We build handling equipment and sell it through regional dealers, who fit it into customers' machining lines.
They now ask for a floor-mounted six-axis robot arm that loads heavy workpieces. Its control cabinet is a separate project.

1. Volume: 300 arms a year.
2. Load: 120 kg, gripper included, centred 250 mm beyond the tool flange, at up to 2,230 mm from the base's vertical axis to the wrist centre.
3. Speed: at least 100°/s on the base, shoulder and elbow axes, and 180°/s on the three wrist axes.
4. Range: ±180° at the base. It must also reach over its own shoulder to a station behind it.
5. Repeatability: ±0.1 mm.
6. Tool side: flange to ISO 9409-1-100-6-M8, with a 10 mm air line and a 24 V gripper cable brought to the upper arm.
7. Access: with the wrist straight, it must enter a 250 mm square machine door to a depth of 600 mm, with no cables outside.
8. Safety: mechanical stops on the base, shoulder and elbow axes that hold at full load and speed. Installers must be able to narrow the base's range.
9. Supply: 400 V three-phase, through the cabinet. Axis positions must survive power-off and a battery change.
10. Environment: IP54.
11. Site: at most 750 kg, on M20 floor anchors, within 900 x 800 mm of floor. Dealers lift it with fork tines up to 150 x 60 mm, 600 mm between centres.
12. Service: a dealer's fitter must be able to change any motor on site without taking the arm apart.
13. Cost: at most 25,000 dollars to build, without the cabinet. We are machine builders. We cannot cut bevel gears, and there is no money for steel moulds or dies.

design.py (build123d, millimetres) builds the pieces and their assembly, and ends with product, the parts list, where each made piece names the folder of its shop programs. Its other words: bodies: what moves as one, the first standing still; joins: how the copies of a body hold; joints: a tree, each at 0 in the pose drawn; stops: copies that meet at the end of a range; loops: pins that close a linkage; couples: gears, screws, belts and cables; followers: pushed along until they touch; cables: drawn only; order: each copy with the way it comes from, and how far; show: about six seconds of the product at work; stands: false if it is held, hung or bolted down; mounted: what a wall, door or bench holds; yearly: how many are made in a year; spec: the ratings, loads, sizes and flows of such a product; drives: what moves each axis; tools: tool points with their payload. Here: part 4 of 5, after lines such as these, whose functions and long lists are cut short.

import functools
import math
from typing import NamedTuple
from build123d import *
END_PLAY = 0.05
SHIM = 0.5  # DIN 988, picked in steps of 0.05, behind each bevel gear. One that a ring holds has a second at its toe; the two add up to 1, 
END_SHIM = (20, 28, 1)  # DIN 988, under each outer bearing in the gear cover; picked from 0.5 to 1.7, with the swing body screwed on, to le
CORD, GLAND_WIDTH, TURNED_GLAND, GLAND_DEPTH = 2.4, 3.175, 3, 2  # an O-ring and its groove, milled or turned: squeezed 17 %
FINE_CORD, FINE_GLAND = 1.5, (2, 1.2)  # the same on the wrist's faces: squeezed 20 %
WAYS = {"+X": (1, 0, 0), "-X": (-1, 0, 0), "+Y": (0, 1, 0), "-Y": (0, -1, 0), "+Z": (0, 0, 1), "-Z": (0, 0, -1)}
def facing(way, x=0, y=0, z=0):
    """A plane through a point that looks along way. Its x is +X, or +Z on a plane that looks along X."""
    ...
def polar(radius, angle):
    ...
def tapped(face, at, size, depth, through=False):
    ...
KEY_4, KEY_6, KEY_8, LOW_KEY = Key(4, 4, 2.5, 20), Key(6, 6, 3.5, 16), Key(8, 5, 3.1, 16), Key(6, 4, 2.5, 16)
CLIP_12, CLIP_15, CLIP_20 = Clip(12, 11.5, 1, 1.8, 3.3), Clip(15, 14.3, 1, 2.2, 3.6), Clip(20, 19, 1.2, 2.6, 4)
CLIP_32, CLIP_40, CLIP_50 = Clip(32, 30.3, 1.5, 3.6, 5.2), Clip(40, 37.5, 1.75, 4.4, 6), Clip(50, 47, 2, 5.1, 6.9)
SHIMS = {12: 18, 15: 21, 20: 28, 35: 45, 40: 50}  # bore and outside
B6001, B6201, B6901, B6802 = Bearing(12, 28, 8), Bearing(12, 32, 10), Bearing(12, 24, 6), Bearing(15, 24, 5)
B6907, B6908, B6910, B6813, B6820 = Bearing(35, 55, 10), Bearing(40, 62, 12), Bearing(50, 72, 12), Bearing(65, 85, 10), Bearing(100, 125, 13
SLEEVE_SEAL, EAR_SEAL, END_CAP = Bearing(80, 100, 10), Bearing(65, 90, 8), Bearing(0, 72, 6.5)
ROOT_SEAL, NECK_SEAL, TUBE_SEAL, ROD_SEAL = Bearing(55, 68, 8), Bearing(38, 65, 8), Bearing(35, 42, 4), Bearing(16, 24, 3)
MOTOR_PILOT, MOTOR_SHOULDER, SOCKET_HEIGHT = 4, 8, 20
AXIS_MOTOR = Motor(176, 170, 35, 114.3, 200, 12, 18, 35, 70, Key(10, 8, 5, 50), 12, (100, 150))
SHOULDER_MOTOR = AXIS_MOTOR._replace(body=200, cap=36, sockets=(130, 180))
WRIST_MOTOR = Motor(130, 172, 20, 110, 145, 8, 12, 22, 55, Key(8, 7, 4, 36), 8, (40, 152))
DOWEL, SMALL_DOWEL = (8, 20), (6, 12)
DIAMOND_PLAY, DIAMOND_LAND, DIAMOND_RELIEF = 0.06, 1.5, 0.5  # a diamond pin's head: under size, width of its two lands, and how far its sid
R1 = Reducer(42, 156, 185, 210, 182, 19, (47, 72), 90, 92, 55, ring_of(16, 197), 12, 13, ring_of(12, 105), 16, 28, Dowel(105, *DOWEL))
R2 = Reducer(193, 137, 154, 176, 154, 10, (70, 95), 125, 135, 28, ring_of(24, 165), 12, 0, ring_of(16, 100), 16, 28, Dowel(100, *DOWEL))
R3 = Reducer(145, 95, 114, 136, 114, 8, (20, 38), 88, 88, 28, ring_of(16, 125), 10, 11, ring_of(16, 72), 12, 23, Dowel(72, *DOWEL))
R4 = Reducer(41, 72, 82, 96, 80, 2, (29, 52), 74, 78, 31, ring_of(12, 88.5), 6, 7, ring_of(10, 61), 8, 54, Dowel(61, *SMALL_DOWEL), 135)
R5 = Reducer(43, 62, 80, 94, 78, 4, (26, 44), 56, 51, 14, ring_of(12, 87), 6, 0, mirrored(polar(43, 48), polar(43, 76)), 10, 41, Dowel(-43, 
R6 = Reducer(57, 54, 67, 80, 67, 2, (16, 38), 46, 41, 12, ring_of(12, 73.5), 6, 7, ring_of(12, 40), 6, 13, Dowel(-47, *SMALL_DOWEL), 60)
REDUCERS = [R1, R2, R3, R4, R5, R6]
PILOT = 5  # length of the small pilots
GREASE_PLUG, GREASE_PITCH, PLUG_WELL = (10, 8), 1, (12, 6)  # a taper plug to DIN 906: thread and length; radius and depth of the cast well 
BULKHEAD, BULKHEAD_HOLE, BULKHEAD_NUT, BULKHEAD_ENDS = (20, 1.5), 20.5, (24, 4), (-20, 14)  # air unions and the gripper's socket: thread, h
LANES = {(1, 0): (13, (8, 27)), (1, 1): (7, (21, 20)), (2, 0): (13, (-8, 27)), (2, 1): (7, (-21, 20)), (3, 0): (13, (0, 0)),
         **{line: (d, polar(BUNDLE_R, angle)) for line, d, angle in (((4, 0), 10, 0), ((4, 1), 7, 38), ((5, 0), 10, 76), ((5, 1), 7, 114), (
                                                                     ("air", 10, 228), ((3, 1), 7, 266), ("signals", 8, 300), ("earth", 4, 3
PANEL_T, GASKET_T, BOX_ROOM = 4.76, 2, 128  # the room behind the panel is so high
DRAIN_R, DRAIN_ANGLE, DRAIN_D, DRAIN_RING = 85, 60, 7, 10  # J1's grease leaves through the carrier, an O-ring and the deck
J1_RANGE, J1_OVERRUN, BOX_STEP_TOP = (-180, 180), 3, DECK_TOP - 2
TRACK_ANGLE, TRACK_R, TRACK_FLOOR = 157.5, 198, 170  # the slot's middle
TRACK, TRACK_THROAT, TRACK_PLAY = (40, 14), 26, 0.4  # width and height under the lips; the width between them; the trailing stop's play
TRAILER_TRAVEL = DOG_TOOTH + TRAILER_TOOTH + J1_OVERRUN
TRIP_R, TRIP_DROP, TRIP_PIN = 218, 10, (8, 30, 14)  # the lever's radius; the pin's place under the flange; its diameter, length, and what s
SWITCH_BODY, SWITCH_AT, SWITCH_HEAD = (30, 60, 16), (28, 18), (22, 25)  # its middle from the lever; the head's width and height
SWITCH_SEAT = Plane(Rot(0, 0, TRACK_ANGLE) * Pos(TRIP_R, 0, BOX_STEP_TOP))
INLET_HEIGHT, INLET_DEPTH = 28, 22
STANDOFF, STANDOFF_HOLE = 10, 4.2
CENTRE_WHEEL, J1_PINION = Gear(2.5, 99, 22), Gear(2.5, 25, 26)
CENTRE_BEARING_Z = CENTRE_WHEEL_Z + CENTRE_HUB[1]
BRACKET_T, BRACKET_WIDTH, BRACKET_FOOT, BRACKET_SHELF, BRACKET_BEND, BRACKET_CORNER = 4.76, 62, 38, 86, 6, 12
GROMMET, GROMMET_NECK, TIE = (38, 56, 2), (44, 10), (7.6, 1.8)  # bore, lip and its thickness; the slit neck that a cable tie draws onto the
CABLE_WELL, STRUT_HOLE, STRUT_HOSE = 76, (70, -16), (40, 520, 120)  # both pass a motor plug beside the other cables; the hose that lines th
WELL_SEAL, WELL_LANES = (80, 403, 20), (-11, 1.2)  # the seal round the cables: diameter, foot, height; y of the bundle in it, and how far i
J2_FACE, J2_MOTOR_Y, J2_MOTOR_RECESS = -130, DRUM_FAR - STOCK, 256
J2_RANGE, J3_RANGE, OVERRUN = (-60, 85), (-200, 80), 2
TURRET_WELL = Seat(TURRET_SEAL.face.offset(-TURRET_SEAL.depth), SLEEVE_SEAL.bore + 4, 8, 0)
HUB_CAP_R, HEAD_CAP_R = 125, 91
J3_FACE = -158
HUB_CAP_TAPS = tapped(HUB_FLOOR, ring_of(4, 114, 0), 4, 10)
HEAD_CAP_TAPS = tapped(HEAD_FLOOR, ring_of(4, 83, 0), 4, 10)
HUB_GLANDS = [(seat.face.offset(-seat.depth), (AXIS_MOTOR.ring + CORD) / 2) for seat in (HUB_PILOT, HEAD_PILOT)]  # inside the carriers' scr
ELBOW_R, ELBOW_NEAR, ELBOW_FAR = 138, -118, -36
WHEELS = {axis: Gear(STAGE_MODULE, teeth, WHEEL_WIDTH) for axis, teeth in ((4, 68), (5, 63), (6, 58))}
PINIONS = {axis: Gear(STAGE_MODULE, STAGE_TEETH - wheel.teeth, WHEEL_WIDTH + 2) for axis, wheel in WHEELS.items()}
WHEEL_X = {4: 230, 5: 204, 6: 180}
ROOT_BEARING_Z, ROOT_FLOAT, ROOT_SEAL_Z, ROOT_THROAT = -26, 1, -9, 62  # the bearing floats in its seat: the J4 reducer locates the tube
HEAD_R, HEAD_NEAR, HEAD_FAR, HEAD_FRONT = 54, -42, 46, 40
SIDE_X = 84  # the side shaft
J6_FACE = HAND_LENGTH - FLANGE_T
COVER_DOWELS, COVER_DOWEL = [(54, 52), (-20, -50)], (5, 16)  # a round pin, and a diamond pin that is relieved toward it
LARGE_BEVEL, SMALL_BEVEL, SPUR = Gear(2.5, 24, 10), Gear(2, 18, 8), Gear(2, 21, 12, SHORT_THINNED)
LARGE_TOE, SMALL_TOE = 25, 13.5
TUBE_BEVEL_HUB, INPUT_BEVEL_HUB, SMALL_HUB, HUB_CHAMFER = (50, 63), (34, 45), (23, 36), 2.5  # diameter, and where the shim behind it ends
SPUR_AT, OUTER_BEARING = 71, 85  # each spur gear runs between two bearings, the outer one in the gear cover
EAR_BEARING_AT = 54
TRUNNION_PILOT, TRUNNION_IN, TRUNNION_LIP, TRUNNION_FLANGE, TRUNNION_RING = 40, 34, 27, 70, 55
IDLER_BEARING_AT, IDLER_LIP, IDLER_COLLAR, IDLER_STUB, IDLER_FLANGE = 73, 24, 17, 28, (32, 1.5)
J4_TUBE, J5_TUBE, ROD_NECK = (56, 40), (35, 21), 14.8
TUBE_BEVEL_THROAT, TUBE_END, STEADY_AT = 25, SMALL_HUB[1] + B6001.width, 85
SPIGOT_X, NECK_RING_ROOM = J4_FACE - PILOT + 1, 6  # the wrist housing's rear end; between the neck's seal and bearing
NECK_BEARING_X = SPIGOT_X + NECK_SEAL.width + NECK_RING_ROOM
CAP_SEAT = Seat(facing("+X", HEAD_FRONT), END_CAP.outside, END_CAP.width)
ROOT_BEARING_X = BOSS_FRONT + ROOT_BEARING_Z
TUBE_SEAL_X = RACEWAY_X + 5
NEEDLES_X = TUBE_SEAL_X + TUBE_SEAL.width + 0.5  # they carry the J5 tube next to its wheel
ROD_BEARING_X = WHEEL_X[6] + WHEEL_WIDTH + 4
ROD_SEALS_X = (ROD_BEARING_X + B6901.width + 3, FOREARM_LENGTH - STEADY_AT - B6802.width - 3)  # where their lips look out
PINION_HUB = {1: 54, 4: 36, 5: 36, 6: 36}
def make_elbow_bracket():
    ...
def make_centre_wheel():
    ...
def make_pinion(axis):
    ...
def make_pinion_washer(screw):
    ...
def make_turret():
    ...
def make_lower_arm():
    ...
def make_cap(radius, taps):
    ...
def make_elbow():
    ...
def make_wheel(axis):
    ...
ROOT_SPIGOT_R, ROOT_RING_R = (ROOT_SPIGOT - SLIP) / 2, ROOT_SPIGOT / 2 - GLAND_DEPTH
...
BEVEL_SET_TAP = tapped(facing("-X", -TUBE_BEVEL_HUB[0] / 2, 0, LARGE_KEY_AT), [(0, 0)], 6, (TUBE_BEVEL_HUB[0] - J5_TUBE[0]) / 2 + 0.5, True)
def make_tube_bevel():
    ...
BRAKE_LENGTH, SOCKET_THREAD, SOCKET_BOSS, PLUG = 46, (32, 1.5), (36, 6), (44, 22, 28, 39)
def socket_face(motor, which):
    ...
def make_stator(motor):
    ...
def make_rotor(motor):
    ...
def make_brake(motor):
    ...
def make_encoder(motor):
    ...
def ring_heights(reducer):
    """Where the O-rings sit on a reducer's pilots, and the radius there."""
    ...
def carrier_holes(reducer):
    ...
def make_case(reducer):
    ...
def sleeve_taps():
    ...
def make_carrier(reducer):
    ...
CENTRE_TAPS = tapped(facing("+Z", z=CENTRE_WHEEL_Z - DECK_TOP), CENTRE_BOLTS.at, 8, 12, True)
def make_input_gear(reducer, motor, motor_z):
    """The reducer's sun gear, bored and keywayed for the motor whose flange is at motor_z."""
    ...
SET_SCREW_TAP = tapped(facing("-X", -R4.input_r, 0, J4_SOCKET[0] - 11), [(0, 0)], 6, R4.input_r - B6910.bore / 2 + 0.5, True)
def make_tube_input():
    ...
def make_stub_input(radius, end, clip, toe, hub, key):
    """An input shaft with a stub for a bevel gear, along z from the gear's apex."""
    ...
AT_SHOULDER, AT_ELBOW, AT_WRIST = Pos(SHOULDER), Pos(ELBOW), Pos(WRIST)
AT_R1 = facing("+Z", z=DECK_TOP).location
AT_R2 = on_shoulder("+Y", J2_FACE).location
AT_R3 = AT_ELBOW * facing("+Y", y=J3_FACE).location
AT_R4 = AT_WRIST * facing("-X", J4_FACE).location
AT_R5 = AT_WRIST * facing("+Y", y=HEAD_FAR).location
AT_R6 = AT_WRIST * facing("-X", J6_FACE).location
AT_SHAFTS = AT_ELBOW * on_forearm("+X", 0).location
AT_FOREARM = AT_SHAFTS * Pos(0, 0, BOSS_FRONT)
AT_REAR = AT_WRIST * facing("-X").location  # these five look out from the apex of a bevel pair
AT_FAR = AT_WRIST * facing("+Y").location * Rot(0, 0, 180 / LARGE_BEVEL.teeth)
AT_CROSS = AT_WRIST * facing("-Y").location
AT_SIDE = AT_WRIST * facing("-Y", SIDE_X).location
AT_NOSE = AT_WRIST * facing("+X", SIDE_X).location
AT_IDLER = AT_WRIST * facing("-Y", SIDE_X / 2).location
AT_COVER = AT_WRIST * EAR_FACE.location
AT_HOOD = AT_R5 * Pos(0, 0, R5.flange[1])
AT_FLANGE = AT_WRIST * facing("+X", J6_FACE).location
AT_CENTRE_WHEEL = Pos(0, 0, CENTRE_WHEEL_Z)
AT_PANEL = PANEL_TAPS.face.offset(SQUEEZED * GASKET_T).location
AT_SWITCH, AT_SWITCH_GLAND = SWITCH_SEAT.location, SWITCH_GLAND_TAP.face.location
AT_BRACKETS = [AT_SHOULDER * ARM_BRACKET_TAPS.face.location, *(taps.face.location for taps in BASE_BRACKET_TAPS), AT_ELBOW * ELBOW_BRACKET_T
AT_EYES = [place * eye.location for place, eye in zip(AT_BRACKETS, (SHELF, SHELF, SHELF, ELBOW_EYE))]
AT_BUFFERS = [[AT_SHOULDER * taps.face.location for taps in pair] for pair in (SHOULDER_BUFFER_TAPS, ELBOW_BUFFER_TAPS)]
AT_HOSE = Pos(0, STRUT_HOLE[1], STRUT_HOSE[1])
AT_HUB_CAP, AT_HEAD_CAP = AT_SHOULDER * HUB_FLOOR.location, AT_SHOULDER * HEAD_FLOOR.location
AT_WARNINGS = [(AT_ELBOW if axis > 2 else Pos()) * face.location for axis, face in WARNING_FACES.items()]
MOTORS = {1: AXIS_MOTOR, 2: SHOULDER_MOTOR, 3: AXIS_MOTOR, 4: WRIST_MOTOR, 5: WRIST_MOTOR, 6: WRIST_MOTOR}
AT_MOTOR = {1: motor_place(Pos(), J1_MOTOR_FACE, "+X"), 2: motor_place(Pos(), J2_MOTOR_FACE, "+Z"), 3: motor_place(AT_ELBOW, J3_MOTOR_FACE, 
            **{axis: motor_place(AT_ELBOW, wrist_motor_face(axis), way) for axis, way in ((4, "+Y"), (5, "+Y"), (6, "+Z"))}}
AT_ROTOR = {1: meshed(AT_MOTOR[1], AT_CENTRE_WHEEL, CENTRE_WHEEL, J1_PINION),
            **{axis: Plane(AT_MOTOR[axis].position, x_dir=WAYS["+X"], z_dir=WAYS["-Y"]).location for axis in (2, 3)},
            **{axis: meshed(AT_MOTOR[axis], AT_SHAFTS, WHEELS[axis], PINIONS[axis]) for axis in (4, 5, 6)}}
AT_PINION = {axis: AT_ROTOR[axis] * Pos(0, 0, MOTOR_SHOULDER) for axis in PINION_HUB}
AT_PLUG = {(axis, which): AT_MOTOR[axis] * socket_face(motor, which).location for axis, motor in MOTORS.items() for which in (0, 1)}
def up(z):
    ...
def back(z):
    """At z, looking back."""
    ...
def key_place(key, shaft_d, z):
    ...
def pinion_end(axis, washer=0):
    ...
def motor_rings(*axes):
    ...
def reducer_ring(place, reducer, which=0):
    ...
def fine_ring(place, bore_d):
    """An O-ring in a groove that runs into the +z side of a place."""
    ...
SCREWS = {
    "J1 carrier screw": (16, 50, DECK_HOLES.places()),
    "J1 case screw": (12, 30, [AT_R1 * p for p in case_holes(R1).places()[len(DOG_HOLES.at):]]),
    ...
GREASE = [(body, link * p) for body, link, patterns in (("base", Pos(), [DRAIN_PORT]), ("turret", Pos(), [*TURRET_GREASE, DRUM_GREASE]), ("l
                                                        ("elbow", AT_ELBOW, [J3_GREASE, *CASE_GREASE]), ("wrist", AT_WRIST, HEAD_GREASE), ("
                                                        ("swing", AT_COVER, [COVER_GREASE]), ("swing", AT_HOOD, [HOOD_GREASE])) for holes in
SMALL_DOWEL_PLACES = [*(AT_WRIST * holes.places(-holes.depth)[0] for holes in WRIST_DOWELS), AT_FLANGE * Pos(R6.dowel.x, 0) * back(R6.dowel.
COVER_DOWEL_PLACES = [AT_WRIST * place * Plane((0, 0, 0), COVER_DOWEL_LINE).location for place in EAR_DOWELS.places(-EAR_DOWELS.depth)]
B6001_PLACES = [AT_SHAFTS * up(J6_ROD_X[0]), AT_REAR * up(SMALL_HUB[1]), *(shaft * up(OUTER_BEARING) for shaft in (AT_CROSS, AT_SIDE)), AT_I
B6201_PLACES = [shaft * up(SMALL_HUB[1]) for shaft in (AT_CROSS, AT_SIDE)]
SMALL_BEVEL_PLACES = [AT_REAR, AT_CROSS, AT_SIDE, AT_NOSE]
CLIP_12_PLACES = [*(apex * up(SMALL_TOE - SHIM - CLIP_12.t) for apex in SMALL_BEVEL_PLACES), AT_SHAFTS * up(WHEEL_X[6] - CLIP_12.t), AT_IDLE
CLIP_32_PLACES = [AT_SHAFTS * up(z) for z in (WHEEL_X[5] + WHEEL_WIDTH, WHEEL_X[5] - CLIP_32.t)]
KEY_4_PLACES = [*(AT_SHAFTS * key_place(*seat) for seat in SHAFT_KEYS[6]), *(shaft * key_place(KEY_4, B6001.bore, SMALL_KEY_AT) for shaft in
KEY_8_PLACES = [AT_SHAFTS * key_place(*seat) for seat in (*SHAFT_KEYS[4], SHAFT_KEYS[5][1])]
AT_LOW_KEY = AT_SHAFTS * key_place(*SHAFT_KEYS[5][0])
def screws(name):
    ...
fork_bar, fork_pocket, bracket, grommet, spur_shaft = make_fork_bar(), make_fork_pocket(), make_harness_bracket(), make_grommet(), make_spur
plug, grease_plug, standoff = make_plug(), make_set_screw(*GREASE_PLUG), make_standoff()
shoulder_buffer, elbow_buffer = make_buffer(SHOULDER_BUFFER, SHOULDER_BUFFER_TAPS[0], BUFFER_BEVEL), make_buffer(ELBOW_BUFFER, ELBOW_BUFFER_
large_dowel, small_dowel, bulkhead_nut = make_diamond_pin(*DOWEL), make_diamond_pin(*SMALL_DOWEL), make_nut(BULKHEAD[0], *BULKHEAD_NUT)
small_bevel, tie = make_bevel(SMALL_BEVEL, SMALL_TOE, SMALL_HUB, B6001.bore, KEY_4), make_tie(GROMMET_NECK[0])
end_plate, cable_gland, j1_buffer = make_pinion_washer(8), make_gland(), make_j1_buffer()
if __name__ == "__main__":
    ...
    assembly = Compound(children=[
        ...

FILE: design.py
        *screws("Sleeve screw"),  # Sleeve screw
        AT_CENTRE_WHEEL * make_centre_wheel(),  # Centre wheel-1
        *screws("Centre wheel screw"),  # Centre wheel screw
        up(CENTRE_BEARING_Z) * make_inner_ring(B6820),  # Centre bearing inner-1
        up(CENTRE_BEARING_Z) * make_outer_ring(B6820),  # Centre bearing outer-1
        up(TURRET_WELL.face.origin.Z - SLEEVE_SEAL.width) * make_lip_seal(SLEEVE_SEAL),  # Sleeve seal-1
        Location() * make_turret(),  # Turret-1
        up(WELL_SEAL[1]) * make_well_seal(),  # Well seal-1
        AT_HOSE * make_ring(STRUT_HOSE[0], STRUT_HOLE[0], STRUT_HOSE[2]),  # Harness hose-1
        AT_HOSE * up(STRUT_HOSE[2] - TIE[0] - 2) * Rot(0, 0, 90) * make_tie(STRUT_HOLE[0]),  # Hose tie-1
        AT_PINION[1] * make_pinion(1),  # J1 pinion-1
        pinion_end(1) * make_pinion_washer(12),  # J1 pinion washer-1
        *screws("J1 pinion screw"),  # J1 pinion screw
        *[AT_MOTOR[axis] * make_stator(AXIS_MOTOR) for axis in (1, 3)],  # Axis motor stator
        *[AT_ROTOR[axis] * make_rotor(AXIS_MOTOR) for axis in (1, 3)],  # Axis motor rotor
        *[AT_MOTOR[axis] * make_brake(AXIS_MOTOR) for axis in (1, 3)],  # Axis motor brake
        *[AT_MOTOR[axis] * make_encoder(AXIS_MOTOR) for axis in (1, 3)],  # Axis motor encoder
        AT_MOTOR[2] * make_stator(SHOULDER_MOTOR),  # Shoulder motor stator-1
        AT_ROTOR[2] * make_rotor(SHOULDER_MOTOR),  # Shoulder motor rotor-1
        AT_MOTOR[2] * make_brake(SHOULDER_MOTOR),  # Shoulder motor brake-1
        AT_MOTOR[2] * make_encoder(SHOULDER_MOTOR),  # Shoulder motor encoder-1
        *[place * make_o_ring(AXIS_MOTOR.ring) for place in motor_rings(1, 2, 3)],  # Motor O-ring
        *screws("Axis motor screw"),  # Axis motor screw
        *screws("Shoulder motor screw"),  # Shoulder motor screw

        AT_R2 * make_case(R2),  # J2 reducer case-1
        AT_R2 * make_carrier(R2),  # J2 reducer carrier-1
        AT_R2 * make_input_gear(R2, SHOULDER_MOTOR, J2_MOTOR_Y - J2_FACE),  # J2 reducer input-1
        reducer_ring(AT_R2, R2),  # J2 O-ring-1
        *screws("J2 input screw"),  # J2 input screw
        *screws("J2 case screw"),  # J2 case screw
        *screws("J2 carrier screw"),  # J2 carrier screw
        AT_SHOULDER * make_lower_arm(),  # Lower arm-1
        *[place * shoulder_buffer for place in AT_BUFFERS[0]],  # Shoulder buffer
        *[place * elbow_buffer for place in AT_BUFFERS[1]],  # Elbow buffer
        *screws("Buffer screw"),  # Buffer screw
        *[AT_SHOULDER * face.location * up(CORD / 2 - GLAND_DEPTH) * make_o_ring(AXIS_MOTOR.ring) for face, _ in HUB_GLANDS],  # Hub O-ring
        AT_HUB_CAP * make_cap(HUB_CAP_R, HUB_CAP_TAPS),  # Shoulder cap-1
        AT_HEAD_CAP * make_cap(HEAD_CAP_R, HEAD_CAP_TAPS),  # Elbow cap-1
        *screws("Cap screw"),  # Cap screw
        *[place * bracket for place in AT_BRACKETS[:3]],  # Harness bracket
        AT_BRACKETS[3] * make_elbow_bracket(),  # Elbow bracket-1
        *[place * grommet for place in AT_EYES],  # Grommet
        *[place * up(-GROMMET[2] - TIE[0] - 1) * tie for place in AT_EYES],  # Grommet tie
        *screws("Bracket screw"),  # Bracket screw

        AT_R3 * make_case(R3),  # J3 reducer case-1
        AT_R3 * make_carrier(R3),  # J3 reducer carrier-1
        AT_R3 * make_input_gear(R3, AXIS_MOTOR, ELBOW_FAR - J3_FACE),  # J3 reducer input-1
        reducer_ring(AT_R3, R3),  # J3 O-ring-1
        *screws("J3 input screw"),  # J3 input screw
        *screws("J3 case screw"),  # J3 case screw
        *screws("J3 carrier screw"),  # J3 carrier screw
        AT_ELBOW * make_elbow(),  # Elbow-1
        *[AT_MOTOR[axis] * make_stator(WRIST_MOTOR) for axis in (4, 5, 6)],  # Wrist motor stator
        *[AT_ROTOR[axis] * make_rotor(WRIST_MOTOR) for axis in (4, 5, 6)],  # Wrist motor rotor
        *[AT_MOTOR[axis] * make_brake(WRIST_MOTOR) for axis in (4, 5, 6)],  # Wrist motor brake
        *[AT_MOTOR[axis] * make_encoder(WRIST_MOTOR) for axis in (4, 5, 6)],  # Wrist motor encoder
        *[place * make_o_ring(WRIST_MOTOR.ring) for place in motor_rings(4, 5, 6)],  # Wrist motor O-ring
        *screws("Wrist motor screw"),  # Wrist motor screw
        *[place * make_warning_plate() for place in AT_WARNINGS],  # Warning plate
        *screws("Warning plate screw"),  # Warning plate screw
        *[AT_PLUG[axis, 0] * plug for axis in MOTORS],  # Power plug
        *[AT_PLUG[axis, 1] * plug for axis in MOTORS],  # Encoder plug
        AT_PINION[4] * make_pinion(4),  # J4 pinion-1
        AT_PINION[5] * make_pinion(5),  # J5 pinion-1
        AT_PINION[6] * make_pinion(6),  # J6 pinion-1
        *[pinion_end(axis) * end_plate for axis in (4, 5, 6)],  # Pinion washer
        *screws("J4 pinion screw"),  # J4 pinion screw
        *screws("J5 pinion screw"),  # J5 pinion screw
        *screws("J6 pinion screw"),  # J6 pinion screw
        AT_SHAFTS * up(WHEEL_X[4]) * make_wheel(4),  # J4 wheel-1
        AT_SHAFTS * up(WHEEL_X[5]) * make_wheel(5),  # J5 wheel-1
        AT_SHAFTS * up(WHEEL_X[6]) * make_wheel(6),  # J6 wheel-1

        AT_FOREARM * make_forearm(),  # Forearm-1
        AT_FOREARM * up(ROOT_RING_Z) * make_o_ring(2 * ROOT_RING_R),  # Forearm O-ring-1
        *screws("Forearm screw"),  # Forearm screw
        AT_SHAFTS * make_shaft(4),  # J4 tube-1
        AT_SHAFTS * make_shaft(5),  # J5 tube-1
        AT_SHAFTS * make_shaft(6),  # J6 rod-1
        AT_SHAFTS * up(ROOT_BEARING_X) * make_inner_ring(B6910),  # Root bearing inner-1
        AT_SHAFTS * up(ROOT_BEARING_X) * make_outer_ring(B6910),  # Root bearing outer-1
        AT_FOREARM * up(ROOT_SEAL_Z) * make_lip_seal(ROOT_SEAL),  # Root seal-1
        AT_SHAFTS * up(TUBE_SEAL_X) * make_lip_seal(TUBE_SEAL),  # Tube seal-1
        *[AT_SHAFTS * place * make_lip_seal(ROD_SEAL) for place in (up(ROD_SEALS_X[0]), back(ROD_SEALS_X[1]))],  # Rod seal
        AT_SHAFTS * up(NEEDLES_X) * make_needle_bearing(),  # Needle bearing-1
        AT_SHAFTS * up(WHEEL_X[4] - CLIP_50.t) * make_clip(CLIP_50),  # Shaft ring 50-1
        AT_SHAFTS * up(NECK_RING_X - CLIP_40.t) * make_clip(CLIP_40),  # Shaft ring 40-1
        AT_SHAFTS * up(NECK_RING_X) * make_shim(CLIP_40.d),  # Shim 40-1
        *[place * make_clip(CLIP_32) for place in CLIP_32_PLACES],  # Shaft ring 32
        AT_SHAFTS * up(STEADY_RING_X) * make_clip(CLIP_15),  # Shaft ring 15-1
        AT_SHAFTS * up(STEADY_RING_X - SHIM) * make_shim(CLIP_15.d),  # Shim 15-1
        AT_LOW_KEY * make_key(LOW_KEY),  # Low key-1
        *[place * make_clip(CLIP_12) for place in CLIP_12_PLACES],  # Shaft ring 12
        *[place * make_key(KEY_8) for place in KEY_8_PLACES],  # Key 8
        *[place * make_key(KEY_4) for place in KEY_4_PLACES],  # Key 4
        AT_FAR * key_place(KEY_6, CLIP_20.d, (LARGE_TOE + INPUT_BEVEL_HUB[1] - SHIM) / 2) * make_key(KEY_6),  # Key 6-1
        AT_SHAFTS * up(ROD_BEARING_X) * make_inner_ring(B6901),  # Rod bearing inner-1

        AT_SHAFTS * up(ROD_BEARING_X) * make_outer_ring(B6901),  # Rod bearing outer-1
        AT_REAR * up(STEADY_AT) * make_inner_ring(B6802),  # Steady bearing inner-1
        AT_REAR * up(STEADY_AT) * make_outer_ring(B6802),  # Steady bearing outer-1
        *[place * make_inner_ring(B6001) for place in B6001_PLACES],  # Small bearing inner
        *[place * make_outer_ring(B6001) for place in B6001_PLACES],  # Small bearing outer
        AT_R4 * make_case(R4),  # J4 reducer case-1
        AT_R4 * make_carrier(R4),  # J4 reducer carrier-1
        AT_R4 * make_tube_input(),  # J4 reducer input-1
        AT_R4 * SET_SCREW_TAP.face.location * make_set_screw(6, 6),  # J4 set screw-1
        reducer_ring(AT_R4, R4),  # J4 O-ring-1
        fine_ring(AT_R4, R4.face_ring),  # J4 face O-ring-1
        *screws("J4 case screw"),  # J4 case screw
        *screws("J4 carrier screw"),  # J4 carrier screw

        AT_WRIST * make_wrist_housing(),  # Wrist housing-1
        AT_REAR * up(-NECK_BEARING_X - B6908.width) * make_inner_ring(B6908),  # Neck bearing inner-1
        AT_REAR * up(-NECK_BEARING_X - B6908.width) * make_outer_ring(B6908),  # Neck bearing outer-1
        AT_REAR * up(-SPIGOT_X - NECK_SEAL.width) * make_lip_seal(NECK_SEAL),  # Neck seal-1
        *[place * small_dowel for place in SMALL_DOWEL_PLACES],  # Dowel 6
        AT_REAR * up(TUBE_BEVEL_HUB[1]) * make_inner_ring(B6907),  # Bevel bearing inner-1
        AT_REAR * up(TUBE_BEVEL_HUB[1]) * make_outer_ring(B6907),  # Bevel bearing outer-1
        AT_REAR * make_tube_bevel(),  # J5 tube bevel-1
        AT_REAR * up(TUBE_BEVEL_HUB[1] - SHIM) * make_shim(J5_TUBE[0]),  # Shim 35-1
        AT_REAR * facing("-X", -J5_JOURNAL / 2 - 6, 0, LARGE_KEY_AT).location * make_set_screw(6, 6),  # Bevel set screw-1
        *[AT_FAR * up(z - SHIM) * make_shim(CLIP_20.d) for z in (INPUT_BEVEL_HUB[1], LARGE_TOE)],  # Shim 20
        *[place * up(z - SHIM) * make_shim(CLIP_12.d) for z in (SMALL_HUB[1], SMALL_TOE) for place in SMALL_BEVEL_PLACES],  # Shim 12
        AT_FAR * make_bevel(LARGE_BEVEL, LARGE_TOE, INPUT_BEVEL_HUB, CLIP_20.d, KEY_6),  # J5 input bevel-1
        AT_FAR * up(LARGE_TOE - SHIM - CLIP_20.t) * make_clip(CLIP_20),  # Shaft ring 20-1
        *[place * small_bevel for place in SMALL_BEVEL_PLACES],  # J6 bevel
        AT_WRIST * CAP_SEAT.face.offset(-END_CAP.width).location * make_end_cap(),  # End cap-1
        AT_R5 * make_case(R5),  # J5 reducer case-1
        AT_R5 * make_carrier(R5),  # J5 reducer carrier-1
        AT_FAR * make_stub_input(R5.input_r, HEAD_FAR + R5.back, CLIP_20, LARGE_TOE, INPUT_BEVEL_HUB[1], KEY_6),  # J5 reducer input-1
        reducer_ring(AT_R5, R5, 1),  # J5 O-ring-1
        reducer_ring(AT_R5, R5),  # Hood O-ring-1
        fine_ring(AT_R5, R5.face_ring),  # J5 face O-ring-1
        *screws("J5 carrier screw"),  # J5 carrier screw
        AT_HOOD * make_reducer_hood(),  # Reducer hood-1
        *screws("Hood screw"),  # Hood screw
        AT_WRIST * make_swing_body(),  # Swing body-1
        AT_CROSS * make_trunnion(),  # Trunnion-1
        fine_ring(AT_WRIST * facing("+Y", y=HEAD_NEAR).location, TRUNNION_RING),  # Trunnion O-ring-1
        *screws("Trunnion screw"),  # Trunnion screw
        AT_CROSS * up(EAR_BEARING_AT) * make_inner_ring(B6813),  # Ear bearing inner-1
        AT_CROSS * up(EAR_BEARING_AT) * make_outer_ring(B6813),  # Ear bearing outer-1
        AT_CROSS * back(EAR_BEARING_AT - 0.5) * make_lip_seal(EAR_SEAL),  # Ear seal-1
        *[place * spur_shaft for place in (AT_CROSS, AT_SIDE)],  # Spur shaft
        *[place * make_inner_ring(B6201) for place in B6201_PLACES],  # Spur bearing inner
        *[place * make_outer_ring(B6201) for place in B6201_PLACES],  # Spur bearing outer
        AT_IDLER * make_idler(),  # Idler-1
        AT_IDLER * make_idler_pin(),  # Idler pin-1
        AT_COVER * make_gear_cover(),  # Gear cover-1
        *[shaft * up(OUTER_BEARING + B6001.width + END_PLAY) * make_ring(END_SHIM[0], END_SHIM[1] - 0.1, END_SHIM[2]) for shaft in (AT_CROSS, AT_SIDE)],  # Bearing shim
        AT_COVER * up(FINE_GLAND[1] - FINE_CORD / 2) * make_cover_ring(),  # Cover O-ring-1
        COVER_DOWEL_PLACES[0] * make_dowel(*COVER_DOWEL),  # Cover dowel-1
        COVER_DOWEL_PLACES[1] * make_diamond_pin(*COVER_DOWEL),  # Dowel 5-1
        *screws("Cover screw"),  # Cover screw
        AT_R6 * make_case(R6),  # J6 reducer case-1
        AT_R6 * make_carrier(R6),  # J6 reducer carrier-1
        AT_NOSE * make_stub_input(R6.input_r, J6_FACE - SIDE_X - PILOT - 2, CLIP_12, SMALL_TOE, SMALL_HUB[1], KEY_4),  # J6 reducer input-1
        reducer_ring(AT_R6, R6),  # J6 O-ring-1
        fine_ring(AT_R6, R6.face_ring),  # Small face O-ring-1
        *screws("J6 case screw"),  # J6 case screw
        AT_FLANGE * make_tool_flange(),  # Tool flange-1
        *screws("Flange screw"),  # Flange screw
        *[place * grease_plug for _, place in GREASE],  # Grease plug
    ])

YELLOW, BLACK, MOTOR_GREY = "#f9c21c paint", "#1c1c1c paint", "#45464a paint"
IRON, CAST_ALU, GEAR_STEEL, SHAFT_STEEL, MILD = "ductile iron", "aluminium A356", "case-hardening steel 16MnCr5", "alloy steel 42CrMo4", "mild steel S235"
SOFT_ALU, WEAR_STEEL = "aluminium 1050-H14", "wear steel 450 HB"
# Not in the lists below: the forearm's heat treatment to T6; the flange sealant between the J1 reducer and the base, and under the lower arm's two caps;
# and the second stop dog, which comes in the box with its pin and two screws.


def names(piece, *numbers):
    """Copies of a piece: those numbered, all of a set of screws, or else the only one."""
    return [f"{piece}-{n}" for n in numbers or range(1, len(SCREWS[piece][2]) + 1 if piece in SCREWS else 2)]


def copies(*entries):
    """Each entry is a piece's name, or (name, numbers of its copies...)."""
    return [name for entry in entries for name in (names(entry) if isinstance(entry, str) else names(*entry))]


def made(name, material, finish):
    return {name: {"folder": name.lower().replace(" ", "_"), "material": material, "finish": finish}}


def thread(size, pitch, face, at, depth, male=False):
    return {"male": male, "d": size, "pitch": pitch, "from": list(face.from_local_coords((*at, 0))), "to": list(face.from_local_coords((*at, -depth)))}


def threads(*patterns):
    return [thread(h.d, h.pitch, h.face, at, h.depth) for h in patterns if h.kind == "tap" for at in h.at]


def bought(name, grams=None, finish="steel", material="steel", **more):
    return {"bought": name, "finish": finish, "material": material, **({"grams": grams} if grams else {}), **more}


def motor_pieces(piece, name, motor, stator, rotor, brake, encoder):
    sockets = [[thread(*SOCKET_THREAD, socket_face(motor, which).offset(SOCKET_HEIGHT), (0, 0), SOCKET_HEIGHT - SOCKET_BOSS[1] - 1, True)] for which in (0, 1)]
    shaft_end = threads(tapped(facing("+Z", z=motor.reach), [(0, 0)], motor.end_screw, 2.5 * motor.end_screw))
    return {f"{piece} stator": bought(name, stator, MOTOR_GREY, threads=sockets[0]), f"{piece} rotor": bought(name, rotor, threads=shaft_end),
            f"{piece} brake": bought(name, brake, MOTOR_GREY, threads=sockets[1]), f"{piece} encoder": bought(name, encoder, MOTOR_GREY, "aluminium")}


def reducer_pieces(axis, name, reducer, case, carrier, shaft):
    return {f"J{axis} reducer case": bought(name, case, YELLOW),
            f"J{axis} reducer carrier": bought(name, carrier, YELLOW if axis == 1 else "steel", threads=threads(carrier_holes(reducer), *[sleeve_taps()] * (axis == 1))),
            f"J{axis} reducer input": bought(name, shaft, threads=threads(*{1: [CENTRE_TAPS], 4: [SET_SCREW_TAP]}.get(axis, [])))}


def bearing_pieces(piece, name):
    return {f"{piece} {ring}": bought(name) for ring in ("inner", "outer")}


def o_ring(bore_d, cord=CORD):
    return {"bought": f"ORING {bore_d:g}x{cord}", "material": "rubber NBR"}


def clip_piece(clip):
    return bought(f"circlip DIN 471 {clip.d}x{clip.t}", finish="blackened steel", material="spring steel", flexible=True)


def lip_seal(seal):
    return bought(f"radial shaft seal {seal.bore} x {seal.outside} x {seal.width}", None, "black rubber", "rubber NBR")


def reducer_o_ring(reducer, which=0):
    return o_ring(2 * (ring_heights(reducer)[which][1] - GLAND_DEPTH))


PAINTED_OVER = ("Forearm screw", "Cap screw", "J2 case screw", "J3 case screw", "J4 case screw", "J6 case screw", "Cover screw", "Hood screw", "Flange screw", "Buffer screw", "Dog screw")
PLUG_THREAD = [thread(*SOCKET_THREAD, Plane.XY.offset(SOCKET_HEIGHT), (0, 0), SOCKET_HEIGHT - SOCKET_BOSS[1] - 1)]
BULKHEAD_THREAD = [thread(*BULKHEAD, Plane.XY, (0, 0), -BULKHEAD_ENDS[0] - 6, True)]
LIMIT_SWITCH = "safety limit switch 24 V 2 A, IP67, two positive-opening contacts, rod lever that springs back from either side, opens at 30 degrees"
PIECES = {
    **made("Base", IRON, BLACK), **made("Fork bar", MILD, BLACK), **made("Fork pocket", MILD, BLACK), **made("Bottom cover", MILD, BLACK), **made("Bottom gasket", "rubber NBR", "black rubber"),
    **made("Connector panel", MILD, BLACK), **made("Panel gasket", "rubber NBR", "black rubber"), **made("Battery board", "FR4", "green plastic"),
    **made("Battery cover", "aluminium 6061-T6", BLACK), **made("Battery gasket", "rubber NBR", "black rubber"),
    **made("Cable sleeve", "steel C45", "blackened steel"), **made("Centre wheel", GEAR_STEEL, "steel"), **made("J1 pinion", GEAR_STEEL, "steel"),
    **made("Sleeve liner", "acetal (POM)", "black plastic"), **made("J1 pinion washer", SHAFT_STEEL, "steel"), **made("Pinion washer", SHAFT_STEEL, "steel"),
    **made("Turret", IRON, YELLOW), **made("Lower arm", IRON, YELLOW), **made("Shoulder cap", MILD, YELLOW), **made("Elbow cap", MILD, YELLOW),
    **made("Shoulder buffer", SOFT_ALU, YELLOW), **made("Elbow buffer", SOFT_ALU, YELLOW),
    **made("Stop dog", WEAR_STEEL, YELLOW), **made("Trailing stop", WEAR_STEEL, "blackened steel"), **made("J1 buffer", MILD, BLACK),
    **made("Harness bracket", MILD, YELLOW), **made("Elbow bracket", MILD, YELLOW), **made("Elbow", CAST_ALU, YELLOW), **made("Forearm", CAST_ALU, YELLOW),
    **{name: entry for axis in (4, 5, 6) for gear in ("pinion", "wheel") for name, entry in made(f"J{axis} {gear}", GEAR_STEEL, "steel").items()},
    **made("J4 tube", SHAFT_STEEL, "steel"), **made("J5 tube", SHAFT_STEEL, "steel"), **made("J6 rod", SHAFT_STEEL, "steel"),
    **made("Wrist housing", IRON, YELLOW), **made("Swing body", IRON, YELLOW), **made("Trunnion", "steel C45", "steel"),
    **made("Spur shaft", GEAR_STEEL, "steel"), **made("Idler", GEAR_STEEL, "steel"), **made("Idler pin", "steel C45", YELLOW),
    **made("Gear cover", "aluminium 6061-T6", YELLOW), **made("Reducer hood", "aluminium 6061-T6", YELLOW), **made("Tool flange", "steel C45", YELLOW),

    **motor_pieces("Axis motor", "AC servo motor 400 V 4.4 kW, 28 N m at 1500 rpm, 3000 rpm at most, 176 frame, with 24 V brake 45 N m and 23-bit absolute encoder, thermal protector in the winding", AXIS_MOTOR, 10300, 4700, 3400, 600),
    **motor_pieces("Shoulder motor", "AC servo motor 400 V 7.5 kW, 36 N m at 2000 rpm, 4000 rpm at most, 176 frame, with 24 V brake 55 N m and 23-bit absolute encoder, thermal protector in the winding", SHOULDER_MOTOR, 14000, 6500, 3900, 600),
    **motor_pieces("Wrist motor", "AC servo motor 400 V 2 kW, 9.55 N m at 2000 rpm, 4500 rpm at most, 130 frame, with 24 V brake 14 N m and 23-bit absolute encoder, thermal protector in the winding", WRIST_MOTOR, 4700, 2100, 1400, 200),
    **reducer_pieces(1, "hollow cycloidal reducer, RV-C type, 2500 N m, tilting moment 17 kN m, ratio 42, 420 x 111", R1, 22000, 43000, 3000),
    **reducer_pieces(2, "cycloidal reducer, RV-N type, 6000 N m, tilting moment 13 kN m, ratio 193, 352 x 135", R2, 18000, 47500, 1900),
    **reducer_pieces(3, "cycloidal reducer, RV-N type, 2500 N m, tilting moment 6 kN m, ratio 145, 272 x 88", R3, 9500, 18000, 1400),
    **reducer_pieces(4, "hollow cycloidal reducer, sealed and greased for life, 600 N m, ratio 41, 192 x 100", R4, 3300, 5600, 1000),
    **reducer_pieces(5, "cycloidal reducer with input shaft, 600 N m, ratio 43, 188 x 56", R5, 3700, 4200, 330),
    **reducer_pieces(6, "cycloidal reducer with input shaft, 350 N m, ratio 57, 160 x 46", R6, 2400, 2700, 160),
    # The centre bearing stands above the grease, so it is sealed and filled for life; the sleeve's seal over it is packed at assembly.
    **bearing_pieces("Centre bearing", "ball bearing 6820-2RS, 100 x 125 x 13"), **bearing_pieces("Root bearing", "ball bearing 6910-2RS, 50 x 72 x 12"),
    **bearing_pieces("Neck bearing", "ball bearing 6908-2RS, 40 x 62 x 12"), **bearing_pieces("Bevel bearing", "ball bearing 6907, 35 x 55 x 10"),
    **bearing_pieces("Ear bearing", "ball bearing 6813, 65 x 85 x 10"), **bearing_pieces("Rod bearing", "ball bearing 6901 C3, 12 x 24 x 6"), **bearing_pieces("Small bearing", "ball bearing 6001 C3, 12 x 28 x 8"),
    **bearing_pieces("Spur bearing", "ball bearing 6201 C3, 12 x 32 x 10"), **bearing_pieces("Steady bearing", "ball bearing 6802 C3, 15 x 24 x 5"),
    "Needle bearing": bought("drawn cup needle bearing HK3516-2RS, 35 x 42 x 16"),
    # The shop has no bevel generator: the three pairs are bought case hardened and lapped.
    "J5 tube bevel": bought("mitre gear m2.5 z24, hardened, long hub, stepped bore 25, 28 and 35 with keyway and set screw thread", threads=threads(BEVEL_SET_TAP)),
    "J5 input bevel": bought("mitre gear m2.5 z24, hardened, bore 20 with keyway"),
    "J6 bevel": bought("mitre gear m2 z18, hardened, bore 12 with keyway"),
    "Key 8": bought("parallel key DIN 6885 8x5x16"), "Key 6": bought("parallel key DIN 6885 6x6x16"), "Key 4": bought("parallel key DIN 6885 4x4x20"), "Low key": bought("parallel key DIN 6885 6x4x16"),
    **{f"Shaft ring {clip.d}": clip_piece(clip) for clip in (CLIP_12, CLIP_15, CLIP_20, CLIP_32, CLIP_40, CLIP_50)},
    **{f"Shim {bore_d}": bought(f"shim ring DIN 988 {bore_d}x{outside}x{SHIM}") for bore_d, outside in SHIMS.items()}, "Bearing shim": bought("shim ring DIN 988 {}x{}x{}".format(*END_SHIM)),
    **{f"Dowel {d}": bought(f"ground diamond dowel pin, hardened, shank {d} m6, head {d - DIAMOND_PLAY:g}, {length} long") for d, length in (DOWEL, SMALL_DOWEL, COVER_DOWEL)},
    **{f"J{axis} O-ring": reducer_o_ring(reducer, axis == 5) for axis, reducer in enumerate(REDUCERS, 1)},
    "Hood O-ring": reducer_o_ring(R5), "Forearm O-ring": o_ring(2 * ROOT_RING_R), "Motor O-ring": o_ring(AXIS_MOTOR.ring), "Wrist motor O-ring": o_ring(WRIST_MOTOR.ring),
    "Sleeve O-ring": o_ring(SLEEVE_SEAL.bore - 2 * GLAND_DEPTH), "Hub O-ring": o_ring(AXIS_MOTOR.ring), "Cover O-ring": bought("O-ring 127 x 1.5", None, "black rubber", "rubber NBR"),
    "J4 face O-ring": o_ring(R4.face_ring, FINE_CORD), "J5 face O-ring": o_ring(R5.face_ring, FINE_CORD), "Small face O-ring": o_ring(R6.face_ring, FINE_CORD),
    "Trunnion O-ring": o_ring(TRUNNION_RING, FINE_CORD), "Drain O-ring": o_ring(DRAIN_RING, FINE_CORD),
    "Sealing washer": bought("rubber sealing washer 4.3 x 9 x 0.8", None, "black rubber", "rubber NBR"), "Harness hose": bought("rubber hose 40 x 70, 120 long, slit", None, "black rubber", "rubber EPDM"),
    **{name: bought("cable tie 7.6 x 300", None, "black plastic", "PA6") for name in ("Grommet tie", "Hose tie")},
    "Sleeve seal": lip_seal(SLEEVE_SEAL), "Ear seal": lip_seal(EAR_SEAL), "Root seal": lip_seal(ROOT_SEAL), "Neck seal": lip_seal(NECK_SEAL),
    "Tube seal": lip_seal(TUBE_SEAL), "Rod seal": lip_seal(ROD_SEAL),
    "Well seal": bought("split cable entry seal for a 76 hole, pierced for 15 lines", None, "black rubber", "rubber EPDM"),
    "Air union": bought("push-in bulkhead union for 10 mm tube, M20 x 1.5, with sealing face", None, "steel", "brass C360", threads=BULKHEAD_THREAD),
    "Gripper socket": bought("keyed panel socket, 19 poles, 24 V 4 A, M20 x 1.5", None, "steel", "brass C360", threads=BULKHEAD_THREAD),
    "Bulkhead nut": bought("lock nut M20 x 1.5", None, "steel", "brass C360", threads=[thread(*BULKHEAD, facing("+Z", z=BULKHEAD_NUT[1]), (0, 0), BULKHEAD_NUT[1])]),
    "End cap": bought("sealing end cap 72 x 6.5", None, "black rubber", "rubber NBR"), "Grommet": bought("split cable grommet 38 x 46 with a strain-relief neck", None, "black rubber", "rubber EPDM"),
    "Grease plug": bought("taper socket plug DIN 906 M10 x 1, 8 long", None, YELLOW, threads=[thread(GREASE_PLUG[0], GREASE_PITCH, Plane.XY, (0, 0), GREASE_PLUG[1], True)]),
    "Power plug": bought("keyed motor plug with swivel outlet, 4 + 2 poles, 630 V 75 A", 60, "#2a2a2c paint", "zinc", threads=PLUG_THREAD),
    "Encoder plug": bought("keyed encoder plug with swivel outlet, 10 poles, screened", 60, "#2a2a2c paint", "zinc", threads=PLUG_THREAD),
    "Power inlet": bought("bulkhead connector, size 24 B, modular: 9 poles 70 A, 9 poles 16 A, 12 brake poles and earth, 690 V", 480, "grey paint", "aluminium"),
    "Signal inlet": bought("bulkhead connector, size 16 B, 72 poles, screened", 330, "grey paint", "aluminium"),
    "Limit switch": bought(LIMIT_SWITCH, 140, "#2a2a2c paint", "zinc"), "Limit switch lever": bought(LIMIT_SWITCH, 20), "Trip pin": {"bought": f"ISO2338 {TRIP_PIN[0]}x{TRIP_PIN[1]}", "finish": YELLOW},
    "Toothed washer": bought("toothed lock washer DIN 6798 A 6.4"),
    "Warning plate": bought("warning plate 60 x 30 x 1 with two 3.4 holes, printed: PROP ARM AND HAND BEFORE UNDOING THIS MOTOR", None, "#f26a1b paint", SOFT_ALU),
    "Cable gland": {"bought": "GLAND M12"}, "Gland nut": bought("lock nut for a cable gland, M12 x 1.5", None, "brass", "brass C360", threads=[thread(12, 1.5, facing("+Z", z=3), (0, 0), 3)]),
    "J4 set screw": {"bought": "ISO4026 M6x6"}, "Bevel set screw": {"bought": "ISO4026 M6x6"}, "Earth nut": {"bought": "ISO4032 M6"}, "Standoff": {"bought": f"STANDOFF M3x{STANDOFF}"}, "Cover dowel": {"bought": "ISO2338 {}x{}".format(*COVER_DOWEL)},
    **{name: {"bought": f"ISO4762 M{size}x{length}", "finish": YELLOW if name in PAINTED_OVER else "blackened steel"} for name, (size, length, _) in SCREWS.items()},
}

# ================================================================ what moves as one
MOTOR_NAME = {1: ("Axis motor", 1), 2: ("Shoulder motor", 1), 3: ("Axis motor", 2), 4: ("Wrist motor", 1), 5: ("Wrist motor", 2), 6: ("Wrist motor", 3)}


def motor(axis, *parts):
    piece, number = MOTOR_NAME[axis]
    return [(f"{piece} {part}", number) for part in parts or ("stator", "rotor", "brake", "encoder")]


def motor_fixing(axis):
    """The O-ring under a motor's flange, and its four screws."""
    piece, k = MOTOR_NAME[axis]
    return ("Motor O-ring", axis) if axis < 4 else ("Wrist motor O-ring", k), (f"{piece} screw", *range(4 * k - 3, 4 * k + 1))


def housed(*axes):
    return [entry for axis in axes for entry in (*motor(axis, "stator", "brake", "encoder"), *motor_fixing(axis), ("Power plug", axis), ("Encoder plug", axis))]


def pinion_washer(axis):
    return "J1 pinion washer" if axis == 1 else ("Pinion washer", axis - 3)


def reducer(axis):
    return [f"J{axis} reducer {part}" for part in ("case", "carrier", "input")]


def bearing(piece, *numbers):
    return [(f"{piece} {ring}", *numbers) for ring in ("inner", "outer")]


def plugs(body):
    return "Grease plug", *(k for k, (on, _) in enumerate(GREASE, 1) if on == body)


def bracket_fittings(k):
    return ("Grommet", k), ("Grommet tie", k), ("Bracket screw", 2 * k - 1, 2 * k)


BODIES = {
    "base": copies("Base"),
    "limit lever": copies("Limit switch lever"),
    "trailing stop": copies("Trailing stop"),
    "turret": copies("Turret", "J1 reducer case", "J1 O-ring", "J1 case screw", "Stop dog", "Dog screw", "Trip pin", "Centre bearing outer", "Sleeve seal", *housed(1, 2),
                     "J2 reducer case", "J2 O-ring", "J2 case screw", plugs("turret"), "Well seal", "Harness hose", "Hose tie",
                     ("Warning plate", 1), ("Warning plate screw", 1, 2)),
    "lower arm": copies("Lower arm", "J2 reducer carrier", "J2 carrier screw", "J3 reducer carrier", "J3 carrier screw", ("Dowel 8", 2, 3), "Shoulder cap", "Elbow cap", "Cap screw",
                        ("Harness bracket", 1), *bracket_fittings(1), plugs("lower arm"), ("Hub O-ring", 1, 2), ("Toothed washer", 3), ("Earth screw", 2),
                        ("Shoulder buffer", 1, 2), ("Elbow buffer", 1, 2), "Buffer screw"),
    "elbow": copies("Elbow", "J3 reducer case", "J3 O-ring", "J3 case screw", *housed(3, 4, 5, 6), "Elbow bracket", *bracket_fittings(4), ("Air union", 2), "Gripper socket", ("Bulkhead nut", 2, 3),
                    plugs("elbow"), ("Small bearing outer", 1), "Forearm", "Forearm O-ring", "Forearm screw", ("Dowel 8", 4), "Root bearing outer", "Root seal",
                    "J4 reducer case", "J4 O-ring", "J4 case screw", ("Warning plate", 2, 3, 4, 5), ("Warning plate screw", *range(3, 11))),
    "wrist": copies("Wrist housing", "J4 reducer carrier", "J4 carrier screw", "Neck bearing outer", "Neck seal", "Bevel bearing outer", "End cap", "J5 reducer carrier", "J5 carrier screw",
                    "Trunnion", "Trunnion screw", "Ear bearing inner", ("Spur bearing outer", 1), "J4 face O-ring", "J5 face O-ring", "Trunnion O-ring", ("Dowel 6", 1, 2), plugs("wrist")),
    "swing": copies("Swing body", "J5 reducer case", "J5 O-ring", "Hood O-ring", "Reducer hood", "Hood screw", "Ear bearing outer", "Ear seal", "Gear cover", "Cover O-ring",
                    "Cover dowel", "Dowel 5", "Cover screw", "Idler pin", ("Small bearing inner", 5), ("Shaft ring 12", 6), ("Small bearing outer", 3, 4), ("Bearing shim", 1, 2), ("Spur bearing outer", 2),
                    "J6 reducer case", "J6 O-ring", "J6 case screw", plugs("swing")),
    "flange": copies("Tool flange", "J6 reducer carrier", "Flange screw", "Small face O-ring", ("Dowel 6", 3)),
    **{f"J{axis} rotor": copies(*motor(axis, "rotor"), f"J{axis} pinion", pinion_washer(axis), f"J{axis} pinion screw") for axis in PINION_HUB},
    **{f"J{axis} rotor": copies(*motor(axis, "rotor"), f"J{axis} reducer input", f"J{axis} input screw") for axis in (2, 3)},
    "centre wheel": copies("Centre wheel", "Centre wheel screw", "J1 reducer input", "Centre bearing inner"),
    "J4 wheel": copies("J4 wheel", "J4 tube", ("Key 8", 1, 2), "Shaft ring 50", "Root bearing inner", "Needle bearing", "Tube seal", "J4 reducer input", "J4 set screw"),
    "J5 wheel": copies("J5 wheel"),
    "J5 tube": copies("J5 tube", "J5 tube bevel", "Bevel set screw", "Shim 35", "Shim 40", ("Key 8", 3), "Low key", ("Shaft ring 32", 1, 2), "Shaft ring 40", "Neck bearing inner", "Bevel bearing inner",
                      "Rod bearing outer", "Steady bearing outer", ("Small bearing outer", 2), ("Rod seal", 1, 2)),
    "J5 input": copies("J5 reducer input", "J5 input bevel", ("Shim 20", 1, 2), "Key 6", "Shaft ring 20"),
    "J6 wheel": copies("J6 wheel"),
    "J6 rod": copies("J6 rod", ("J6 bevel", 1), ("Shim 12", 1, 5), ("Key 4", 1, 2), ("Shaft ring 12", 1, 5), "Shim 15", "Shaft ring 15", "Rod bearing inner", "Steady bearing inner", ("Small bearing inner", 1, 2)),
    "cross bevel": copies(("J6 bevel", 2)),
    "cross shaft": copies(("Spur shaft", 1), ("Shim 12", 2, 6), ("Key 4", 3), ("Shaft ring 12", 2), ("Spur bearing inner", 1), ("Small bearing inner", 3)),
    "idler": copies("Idler", ("Small bearing outer", 5)),
    "side shaft": copies(("Spur shaft", 2), ("J6 bevel", 3), ("Shim 12", 3, 7), ("Key 4", 4), ("Shaft ring 12", 3), ("Spur bearing inner", 2), ("Small bearing inner", 4)),
    "J6 input": copies("J6 reducer input", ("J6 bevel", 4), ("Shim 12", 4, 8), ("Key 4", 5), ("Shaft ring 12", 4)),
}


def join(how, *pairs):
    return [[*copies(a, b), how] for a, b in pairs]


JOINS = [
    *join("weld", *((("Fork pocket", k), ("Fork bar", (k + 1) // 2)) for k in (1, 2, 3, 4))),
    *join("press", *((("Standoff", k), "Connector panel") for k in (1, 2, 3, 4)), *((pin, "Swing body") for pin in ("Cover dowel", "Dowel 5")), ("Idler pin", "Gear cover")),
    *join("press", ("Trip pin", "Stop dog"), ("Sleeve liner", "Cable sleeve")),
    *join("press", ("Sleeve seal", "Turret"), ("Ear seal", "Swing body"), ("End cap", "Wrist housing"), ("Harness hose", "Turret"), ("Needle bearing", "J4 tube")),
    *join("press", ("Root seal", "Forearm"), ("Neck seal", "Wrist housing"), ("Tube seal", "J4 tube"), *((("Rod seal", k), "J5 tube") for k in (1, 2)), ("Well seal", "Turret")),
    *join("press", *((("Dowel 8", k), seat) for k, seat in enumerate(("Base", "Lower arm", "Lower arm", "Elbow"), 1))),
    *join("press", *((("Dowel 6", k), seat) for k, seat in enumerate(("Wrist housing", "Wrist housing", "Tool flange"), 1))),
    *join("press", *((("Grommet", k), ("Harness bracket", k)) for k in (1, 2, 3)), (("Grommet", 4), "Elbow bracket")),
    *join("tie", ("Hose tie", "Harness hose"), *((("Grommet tie", k), ("Grommet", k)) for k in (1, 2, 3, 4))),
    # The tight ring of each bearing
    *join("press", ("Centre bearing inner", "Centre wheel"), ("Root bearing inner", "J4 tube"), ("Neck bearing inner", "J5 tube"), ("Bevel bearing inner", "J5 tube"), ("Ear bearing inner", "Trunnion")),
    *join("press", ("Rod bearing inner", "J6 rod"), ("Steady bearing inner", "J6 rod")),
    *join("press", *((("Small bearing inner", k), seat) for k, seat in enumerate(("J6 rod", "J6 rod", ("Spur shaft", 1), ("Spur shaft", 2)), 1))),
    *join("press", *((("Spur bearing inner", k), ("Spur shaft", k)) for k in (1, 2)), (("Small bearing outer", 5), "Idler")),
]


# ================================================================ motion
def hinge(name, on, at, way, travel=None, moves=None):
    return {"name": name, "type": "hinge", "on": on, "moves": moves or name, "at": list(at), "axis": WAYS[way], **({"range": travel} if travel else {})}


def robot_axis(number, on, reducer_at, way, travel, moves):
    return {**hinge(f"J{number}", on, reducer_at, way, travel, moves), "after": {f"J{other}": 0 for other in MOTORS if other != number}}


def along(place, z):
    return (place * up(z)).position

JOINTS = [
    robot_axis(1, "base", along(AT_R1, R1.length / 2), "+Z", list(J1_RANGE), "turret"),
    robot_axis(2, "turret", along(AT_R2, R2.length / 2), "+Y", list(J2_RANGE), "lower arm"),
    robot_axis(3, "lower arm", along(AT_R3, R3.length / 2), "+Y", list(J3_RANGE), "elbow"),
    robot_axis(4, "elbow", along(AT_R4, R4.length / 2), "+X", [-200, 200], "wrist"),
    robot_axis(5, "wrist", along(AT_R5, R5.length / 2), "+Y", [-125, 125], "swing"),
    robot_axis(6, "swing", along(AT_R6, R6.length / 2), "+X", [-360, 360], "flange"),
    *(hinge(f"J{axis} rotor", on, AT_MOTOR[axis].position, way) for axis, (on, way) in enumerate((("turret", "+Z"), ("turret", "+Y"), ("elbow", "+Y"), *[("elbow", "+X")] * 3), 1)),
    hinge("centre wheel", "turret", (0, 0, CENTRE_BEARING_Z + B6820.width / 2), "+Z"),
    hinge("J4 wheel", "elbow", along(AT_SHAFTS, ROOT_BEARING_X + B6910.width / 2), "+X"),
    *(hinge(f"J{axis} wheel", "elbow", along(AT_SHAFTS, KEYSEATS[axis][0]), "+X") for axis in (5, 6)),
    hinge("J5 tube", "wrist", along(AT_REAR, TUBE_BEVEL_HUB[1] + B6907.width / 2), "+X"),
    hinge("J5 input", "wrist", along(AT_R5, R5.length / 2), "+Y"),
    hinge("J6 rod", "wrist", along(AT_REAR, SMALL_HUB[1] + B6001.width / 2), "+X"),
    hinge("cross bevel", "wrist", along(AT_CROSS, SMALL_KEY_AT), "+Y"),
    hinge("cross shaft", "swing", along(AT_CROSS, OUTER_BEARING + B6001.width / 2), "+Y"),
    hinge("idler", "swing", along(AT_IDLER, IDLER_BEARING_AT + B6001.width / 2), "+Y"),
    hinge("side shaft", "swing", along(AT_SIDE, OUTER_BEARING + B6001.width / 2), "+Y"),
    hinge("J6 input", "swing", along(AT_R6, R6.length / 2), "+X"),
    {"name": "limit lever", "type": "hinge", "on": "base", "moves": "limit lever", "at": list(along(AT_SWITCH * SWITCH_PIVOT.location, SWITCH_AT[0] - 6)), "axis": list(SWITCH_SEAT.x_dir),
     "range": [-70, 70], "holds_by": copies("Limit switch", "Limit switch lever")},
    hinge("trailing stop", "base", (0, 0, TRACK_FLOOR + TRACK[1] / 2), "+Z", [-TRAILER_TRAVEL, TRAILER_TRAVEL]),
]
FOLLOWERS = [{"joint": "limit lever", "between": copies("Limit switch lever", "Trip pin"), "pushed": True},
             {"joint": "trailing stop", "between": copies("Trailing stop", "Stop dog"), "pushed": True}]
STOPS = [{"joint": "trailing stop", "at": side * TRAILER_TRAVEL, "between": copies("Trailing stop", ("J1 buffer", k))} for k, side in enumerate((-1, 1), 1)]


def geared(follows, drive, ratio, *between):
    return {"follows": follows, "drive": drive, "ratio": ratio, "between": copies(*between)}


def reduced(follows, axis, ratio, output="carrier"):
    return {**geared(follows, f"J{axis}", ratio, f"J{axis} reducer input", f"J{axis} reducer {output}"), "unit": True}


J1_STAGE = CENTRE_WHEEL.teeth / J1_PINION.teeth
COUPLES = [
    reduced("centre wheel", 1, -R1.ratio), geared("J1 rotor", "centre wheel", -J1_STAGE, "J1 pinion", "Centre wheel"),
    reduced("J2 rotor", 2, R2.ratio),
    reduced("J3 rotor", 3, -R3.ratio),
    reduced("J4 wheel", 4, R4.ratio),
    reduced("J5 input", 5, -R5.ratio, "case"), geared("J5 tube", "J5 input", 1, "J5 tube bevel", "J5 input bevel"),
    reduced("J6 input", 6, R6.ratio), geared("side shaft", "J6 input", 1, ("J6 bevel", 3), ("J6 bevel", 4)),
    geared("idler", "side shaft", -1, "Idler", ("Spur shaft", 2)), geared("cross shaft", "idler", -1, ("Spur shaft", 1), "Idler"),
    geared("J6 rod", "cross bevel", -1, ("J6 bevel", 1), ("J6 bevel", 2)),
    *(geared(f"J{axis} rotor", f"J{axis} wheel", -WHEELS[axis].teeth / PINIONS[axis].teeth, f"J{axis} pinion", f"J{axis} wheel") for axis in (4, 5, 6)),
]
LOOPS = [{"between": pair, "at": list((place * Pos(0.7 * key.h, 0, 0)).position), "axis": WAYS[way]}
         for pair, place, key, way in ((["cross shaft", "cross bevel"], KEY_4_PLACES[2], KEY_4, "+Y"), (["J6 rod", "J6 wheel"], KEY_4_PLACES[0], KEY_4, "+X"), (["J5 tube", "J5 wheel"], AT_LOW_KEY, LOW_KEY, "+X"))]

# Rated torque at the joint (the reducer's, or the motor's at 85 % where that is less), the peak that the drive lets through, and speed.
# The overall ratios are 166, 193, 145, 103, 85 and 89. With 120 kg centred 250 beyond the flange, at full stretch, J2 holds 5000 N m and J3 2400.
# There the controller takes 0.6 s to full speed: J2 then gives 8300 N m (23 kW at the end of the ramp). With J1 swinging at full speed as well,
# J1's main bearing takes 12.8 of its 17 kN m, and 15 when J2 gives its peak. J6 has about 1.2 arcmin of backlash between its motor and its reducer, measured at the flange.
# J1, J2 and J3 have stops just outside their ranges. Before J1 meets its stop, the limit switch cuts the drives, whatever the encoder counts.
# The wrist's axes end by the controller's limits.
RATINGS = {1: (2500, 6250, 108), 2: (5900, 12150, 113), 3: (2500, 6250, 124), 4: (600, 1500, 225), 5: (600, 1500, 210), 6: (350, 700, 300)}
# The J6 motor turns with J5 as well as with J4
DRIVES = [{"joint": f"J{axis}", "by": copies(*motor(axis, "stator", "rotor")), "rated": rated, "peak": peak, "speed": speed, "brake": True,
           **({"with": "J4"} if axis > 4 else {})} for axis, (rated, peak, speed) in RATINGS.items()]


# ================================================================ harness
def lane(way, across=0, beside=0):
    """One cable of a bundle that follows way, a list of (body, point, heading), without twisting."""
    points, last = [], Vector(way[0][2]).normalized()
    side = Vector(WAYS["+Y"]).cross(last)
    for body, at, heading in way:
        heading = Vector(heading).normalized()
        side, last = side - (last + heading) * (side.dot(heading) / (1 + last.dot(heading))), heading
        points.append((body, Plane(at, x_dir=side, z_dir=heading).from_local_coords((across, beside)), heading))
    return points


def reverse(way):
    return [(body, at, -Vector(heading)) for body, at, heading in way[::-1]]


def from_inlet(inlet, row, column):
    return "base", (AT_PANEL * Pos(inlet[0][0] + row, inlet[0][1] + column, PANEL_T - INLET_DEPTH)).position, WAYS["+X"]


def to_plug(axis, which, heading):
    outlet, heading = Plane(AT_PLUG[axis, which]), Vector(heading).normalized()
    end = outlet.offset(PLUG[3]).origin if heading.dot(outlet.z_dir) < -0.9 else outlet.offset((PLUG[1] + PLUG[3]) / 2 + 1).origin - heading * PLUG[2] / 2
    return "turret" if axis < 3 else "elbow", end, heading


def to_bulkhead(body, place, way=1):
    return body, along(place, BULKHEAD_ENDS[0]), Plane(place).z_dir * way


def through_grommet(body, k, heading="+Z"):
    return body, along(AT_EYES[k], (BRACKET_T - GROMMET_NECK[1]) / 2), WAYS[heading]


def gripped(line):
    """A line's place in the base's grommets: motor cables and earth share one; encoder cables, air and signals the other."""
    if line in ("air", "signals", "earth"):
        which, place = {"air": (1, (0, 0)), "signals": (1, polar(12, 0)), "earth": (0, polar(16.5, 33))}[line]
    else:
        axis, which = line
        place = polar(12, 360 * axis / 7) if which else polar(11, 120 * axis) if axis < 4 else polar(13, 120 * axis + 60)
    return lane([through_grommet("base", 1 + which, "+X")], *place)


def laid(line, bundle=()):
    """A line's way from the base's grommet round the J1 loop, up the sleeve, through the well's seal, and along a bundle."""
    place = LANES[line][1]
    return [*gripped(line), *reverse(lane(reverse(J1_LOOP), -place[0], place[1])), *lane(THROUGH_THE_SEAL, *well_lane(line)), *(lane(bundle, *place) if bundle else [])]


def cable(d, way, finish="black rubber"):
    return {"d": d, "finish": finish, "through": [[body, list(Vector(at)), list(Vector(heading).normalized())] for body, at, heading in way]}


WELL_Y, STRUT_Y = WELL_LANES[0], STRUT_HOLE[1]
# J1's loop lies loose in the base and winds up into the sleeve. Each line is free for 1.2 m or more between its grommet and the well's seal: 150 degrees a metre.
J1_LOOP = [("base", at, heading) for at, heading in (((-95, -112, 82), (1, -0.55, -0.3)), ((40, -145, 52), (1, 0, -0.08)), ((210, 0, 48), (0, 1, 0)), ((40, 145, 48), (-1, 0, 0)),
                                                     ((-75, 85, 55), (-0.5, -0.85, 0.15)), ((-52, 3, 100), (0.55, -0.45, 0.7)), ((0, WELL_Y, 190), (0, 0, 1)))]
THROUGH_THE_SEAL = [("turret", (0, WELL_Y, z), (0, 0, 1)) for z in (WELL_SEAL[1] - 2, WELL_SEAL[1] + WELL_SEAL[2] + 2)]
# Each loop is longer than the shortest way round its joint at the worst end of the range, and hangs outside all that turns there.
J2_LOOP = [*(("turret", (0, STRUT_Y, z), (0, 0, 1)) for z in (STRUT_HOSE[1] - 5, STRUT_HOSE[1] + STRUT_HOSE[2] + 10)), ("turret", (-45, 0, 770), (-0.6, 0.3, 0.7)), ("turret", (-105, 180, 885), (0.6, 0.8, -0.1)),
           ("turret", (-40, 210, 855), (0.8, -0.1, -0.6)), ("lower arm", (150, -55, 830), (0.9, -0.3, -0.1)), through_grommet("lower arm", 0)]
J3_LOOP = [("lower arm", (150, 10, 990), (-0.6, 0.7, 0.1)), ("lower arm", (5, 170, 1065), (-0.6, 0.6, 0.6)), ("lower arm", (-45, 220, 1125), (-0.5, 0.5, 0.7)), ("lower arm", (-70, 350, 1385), (0.6, 0.2, 0.7)),
           ("elbow", (135, 245, 1515), (0.3, -1, 0.1)), through_grommet("elbow", 3, "-Y")]
UP_THE_ARM = J2_LOOP + J3_LOOP
BEHIND_MOTORS = [("elbow", (150, 150, 1580), (0.2, 0, 1))]
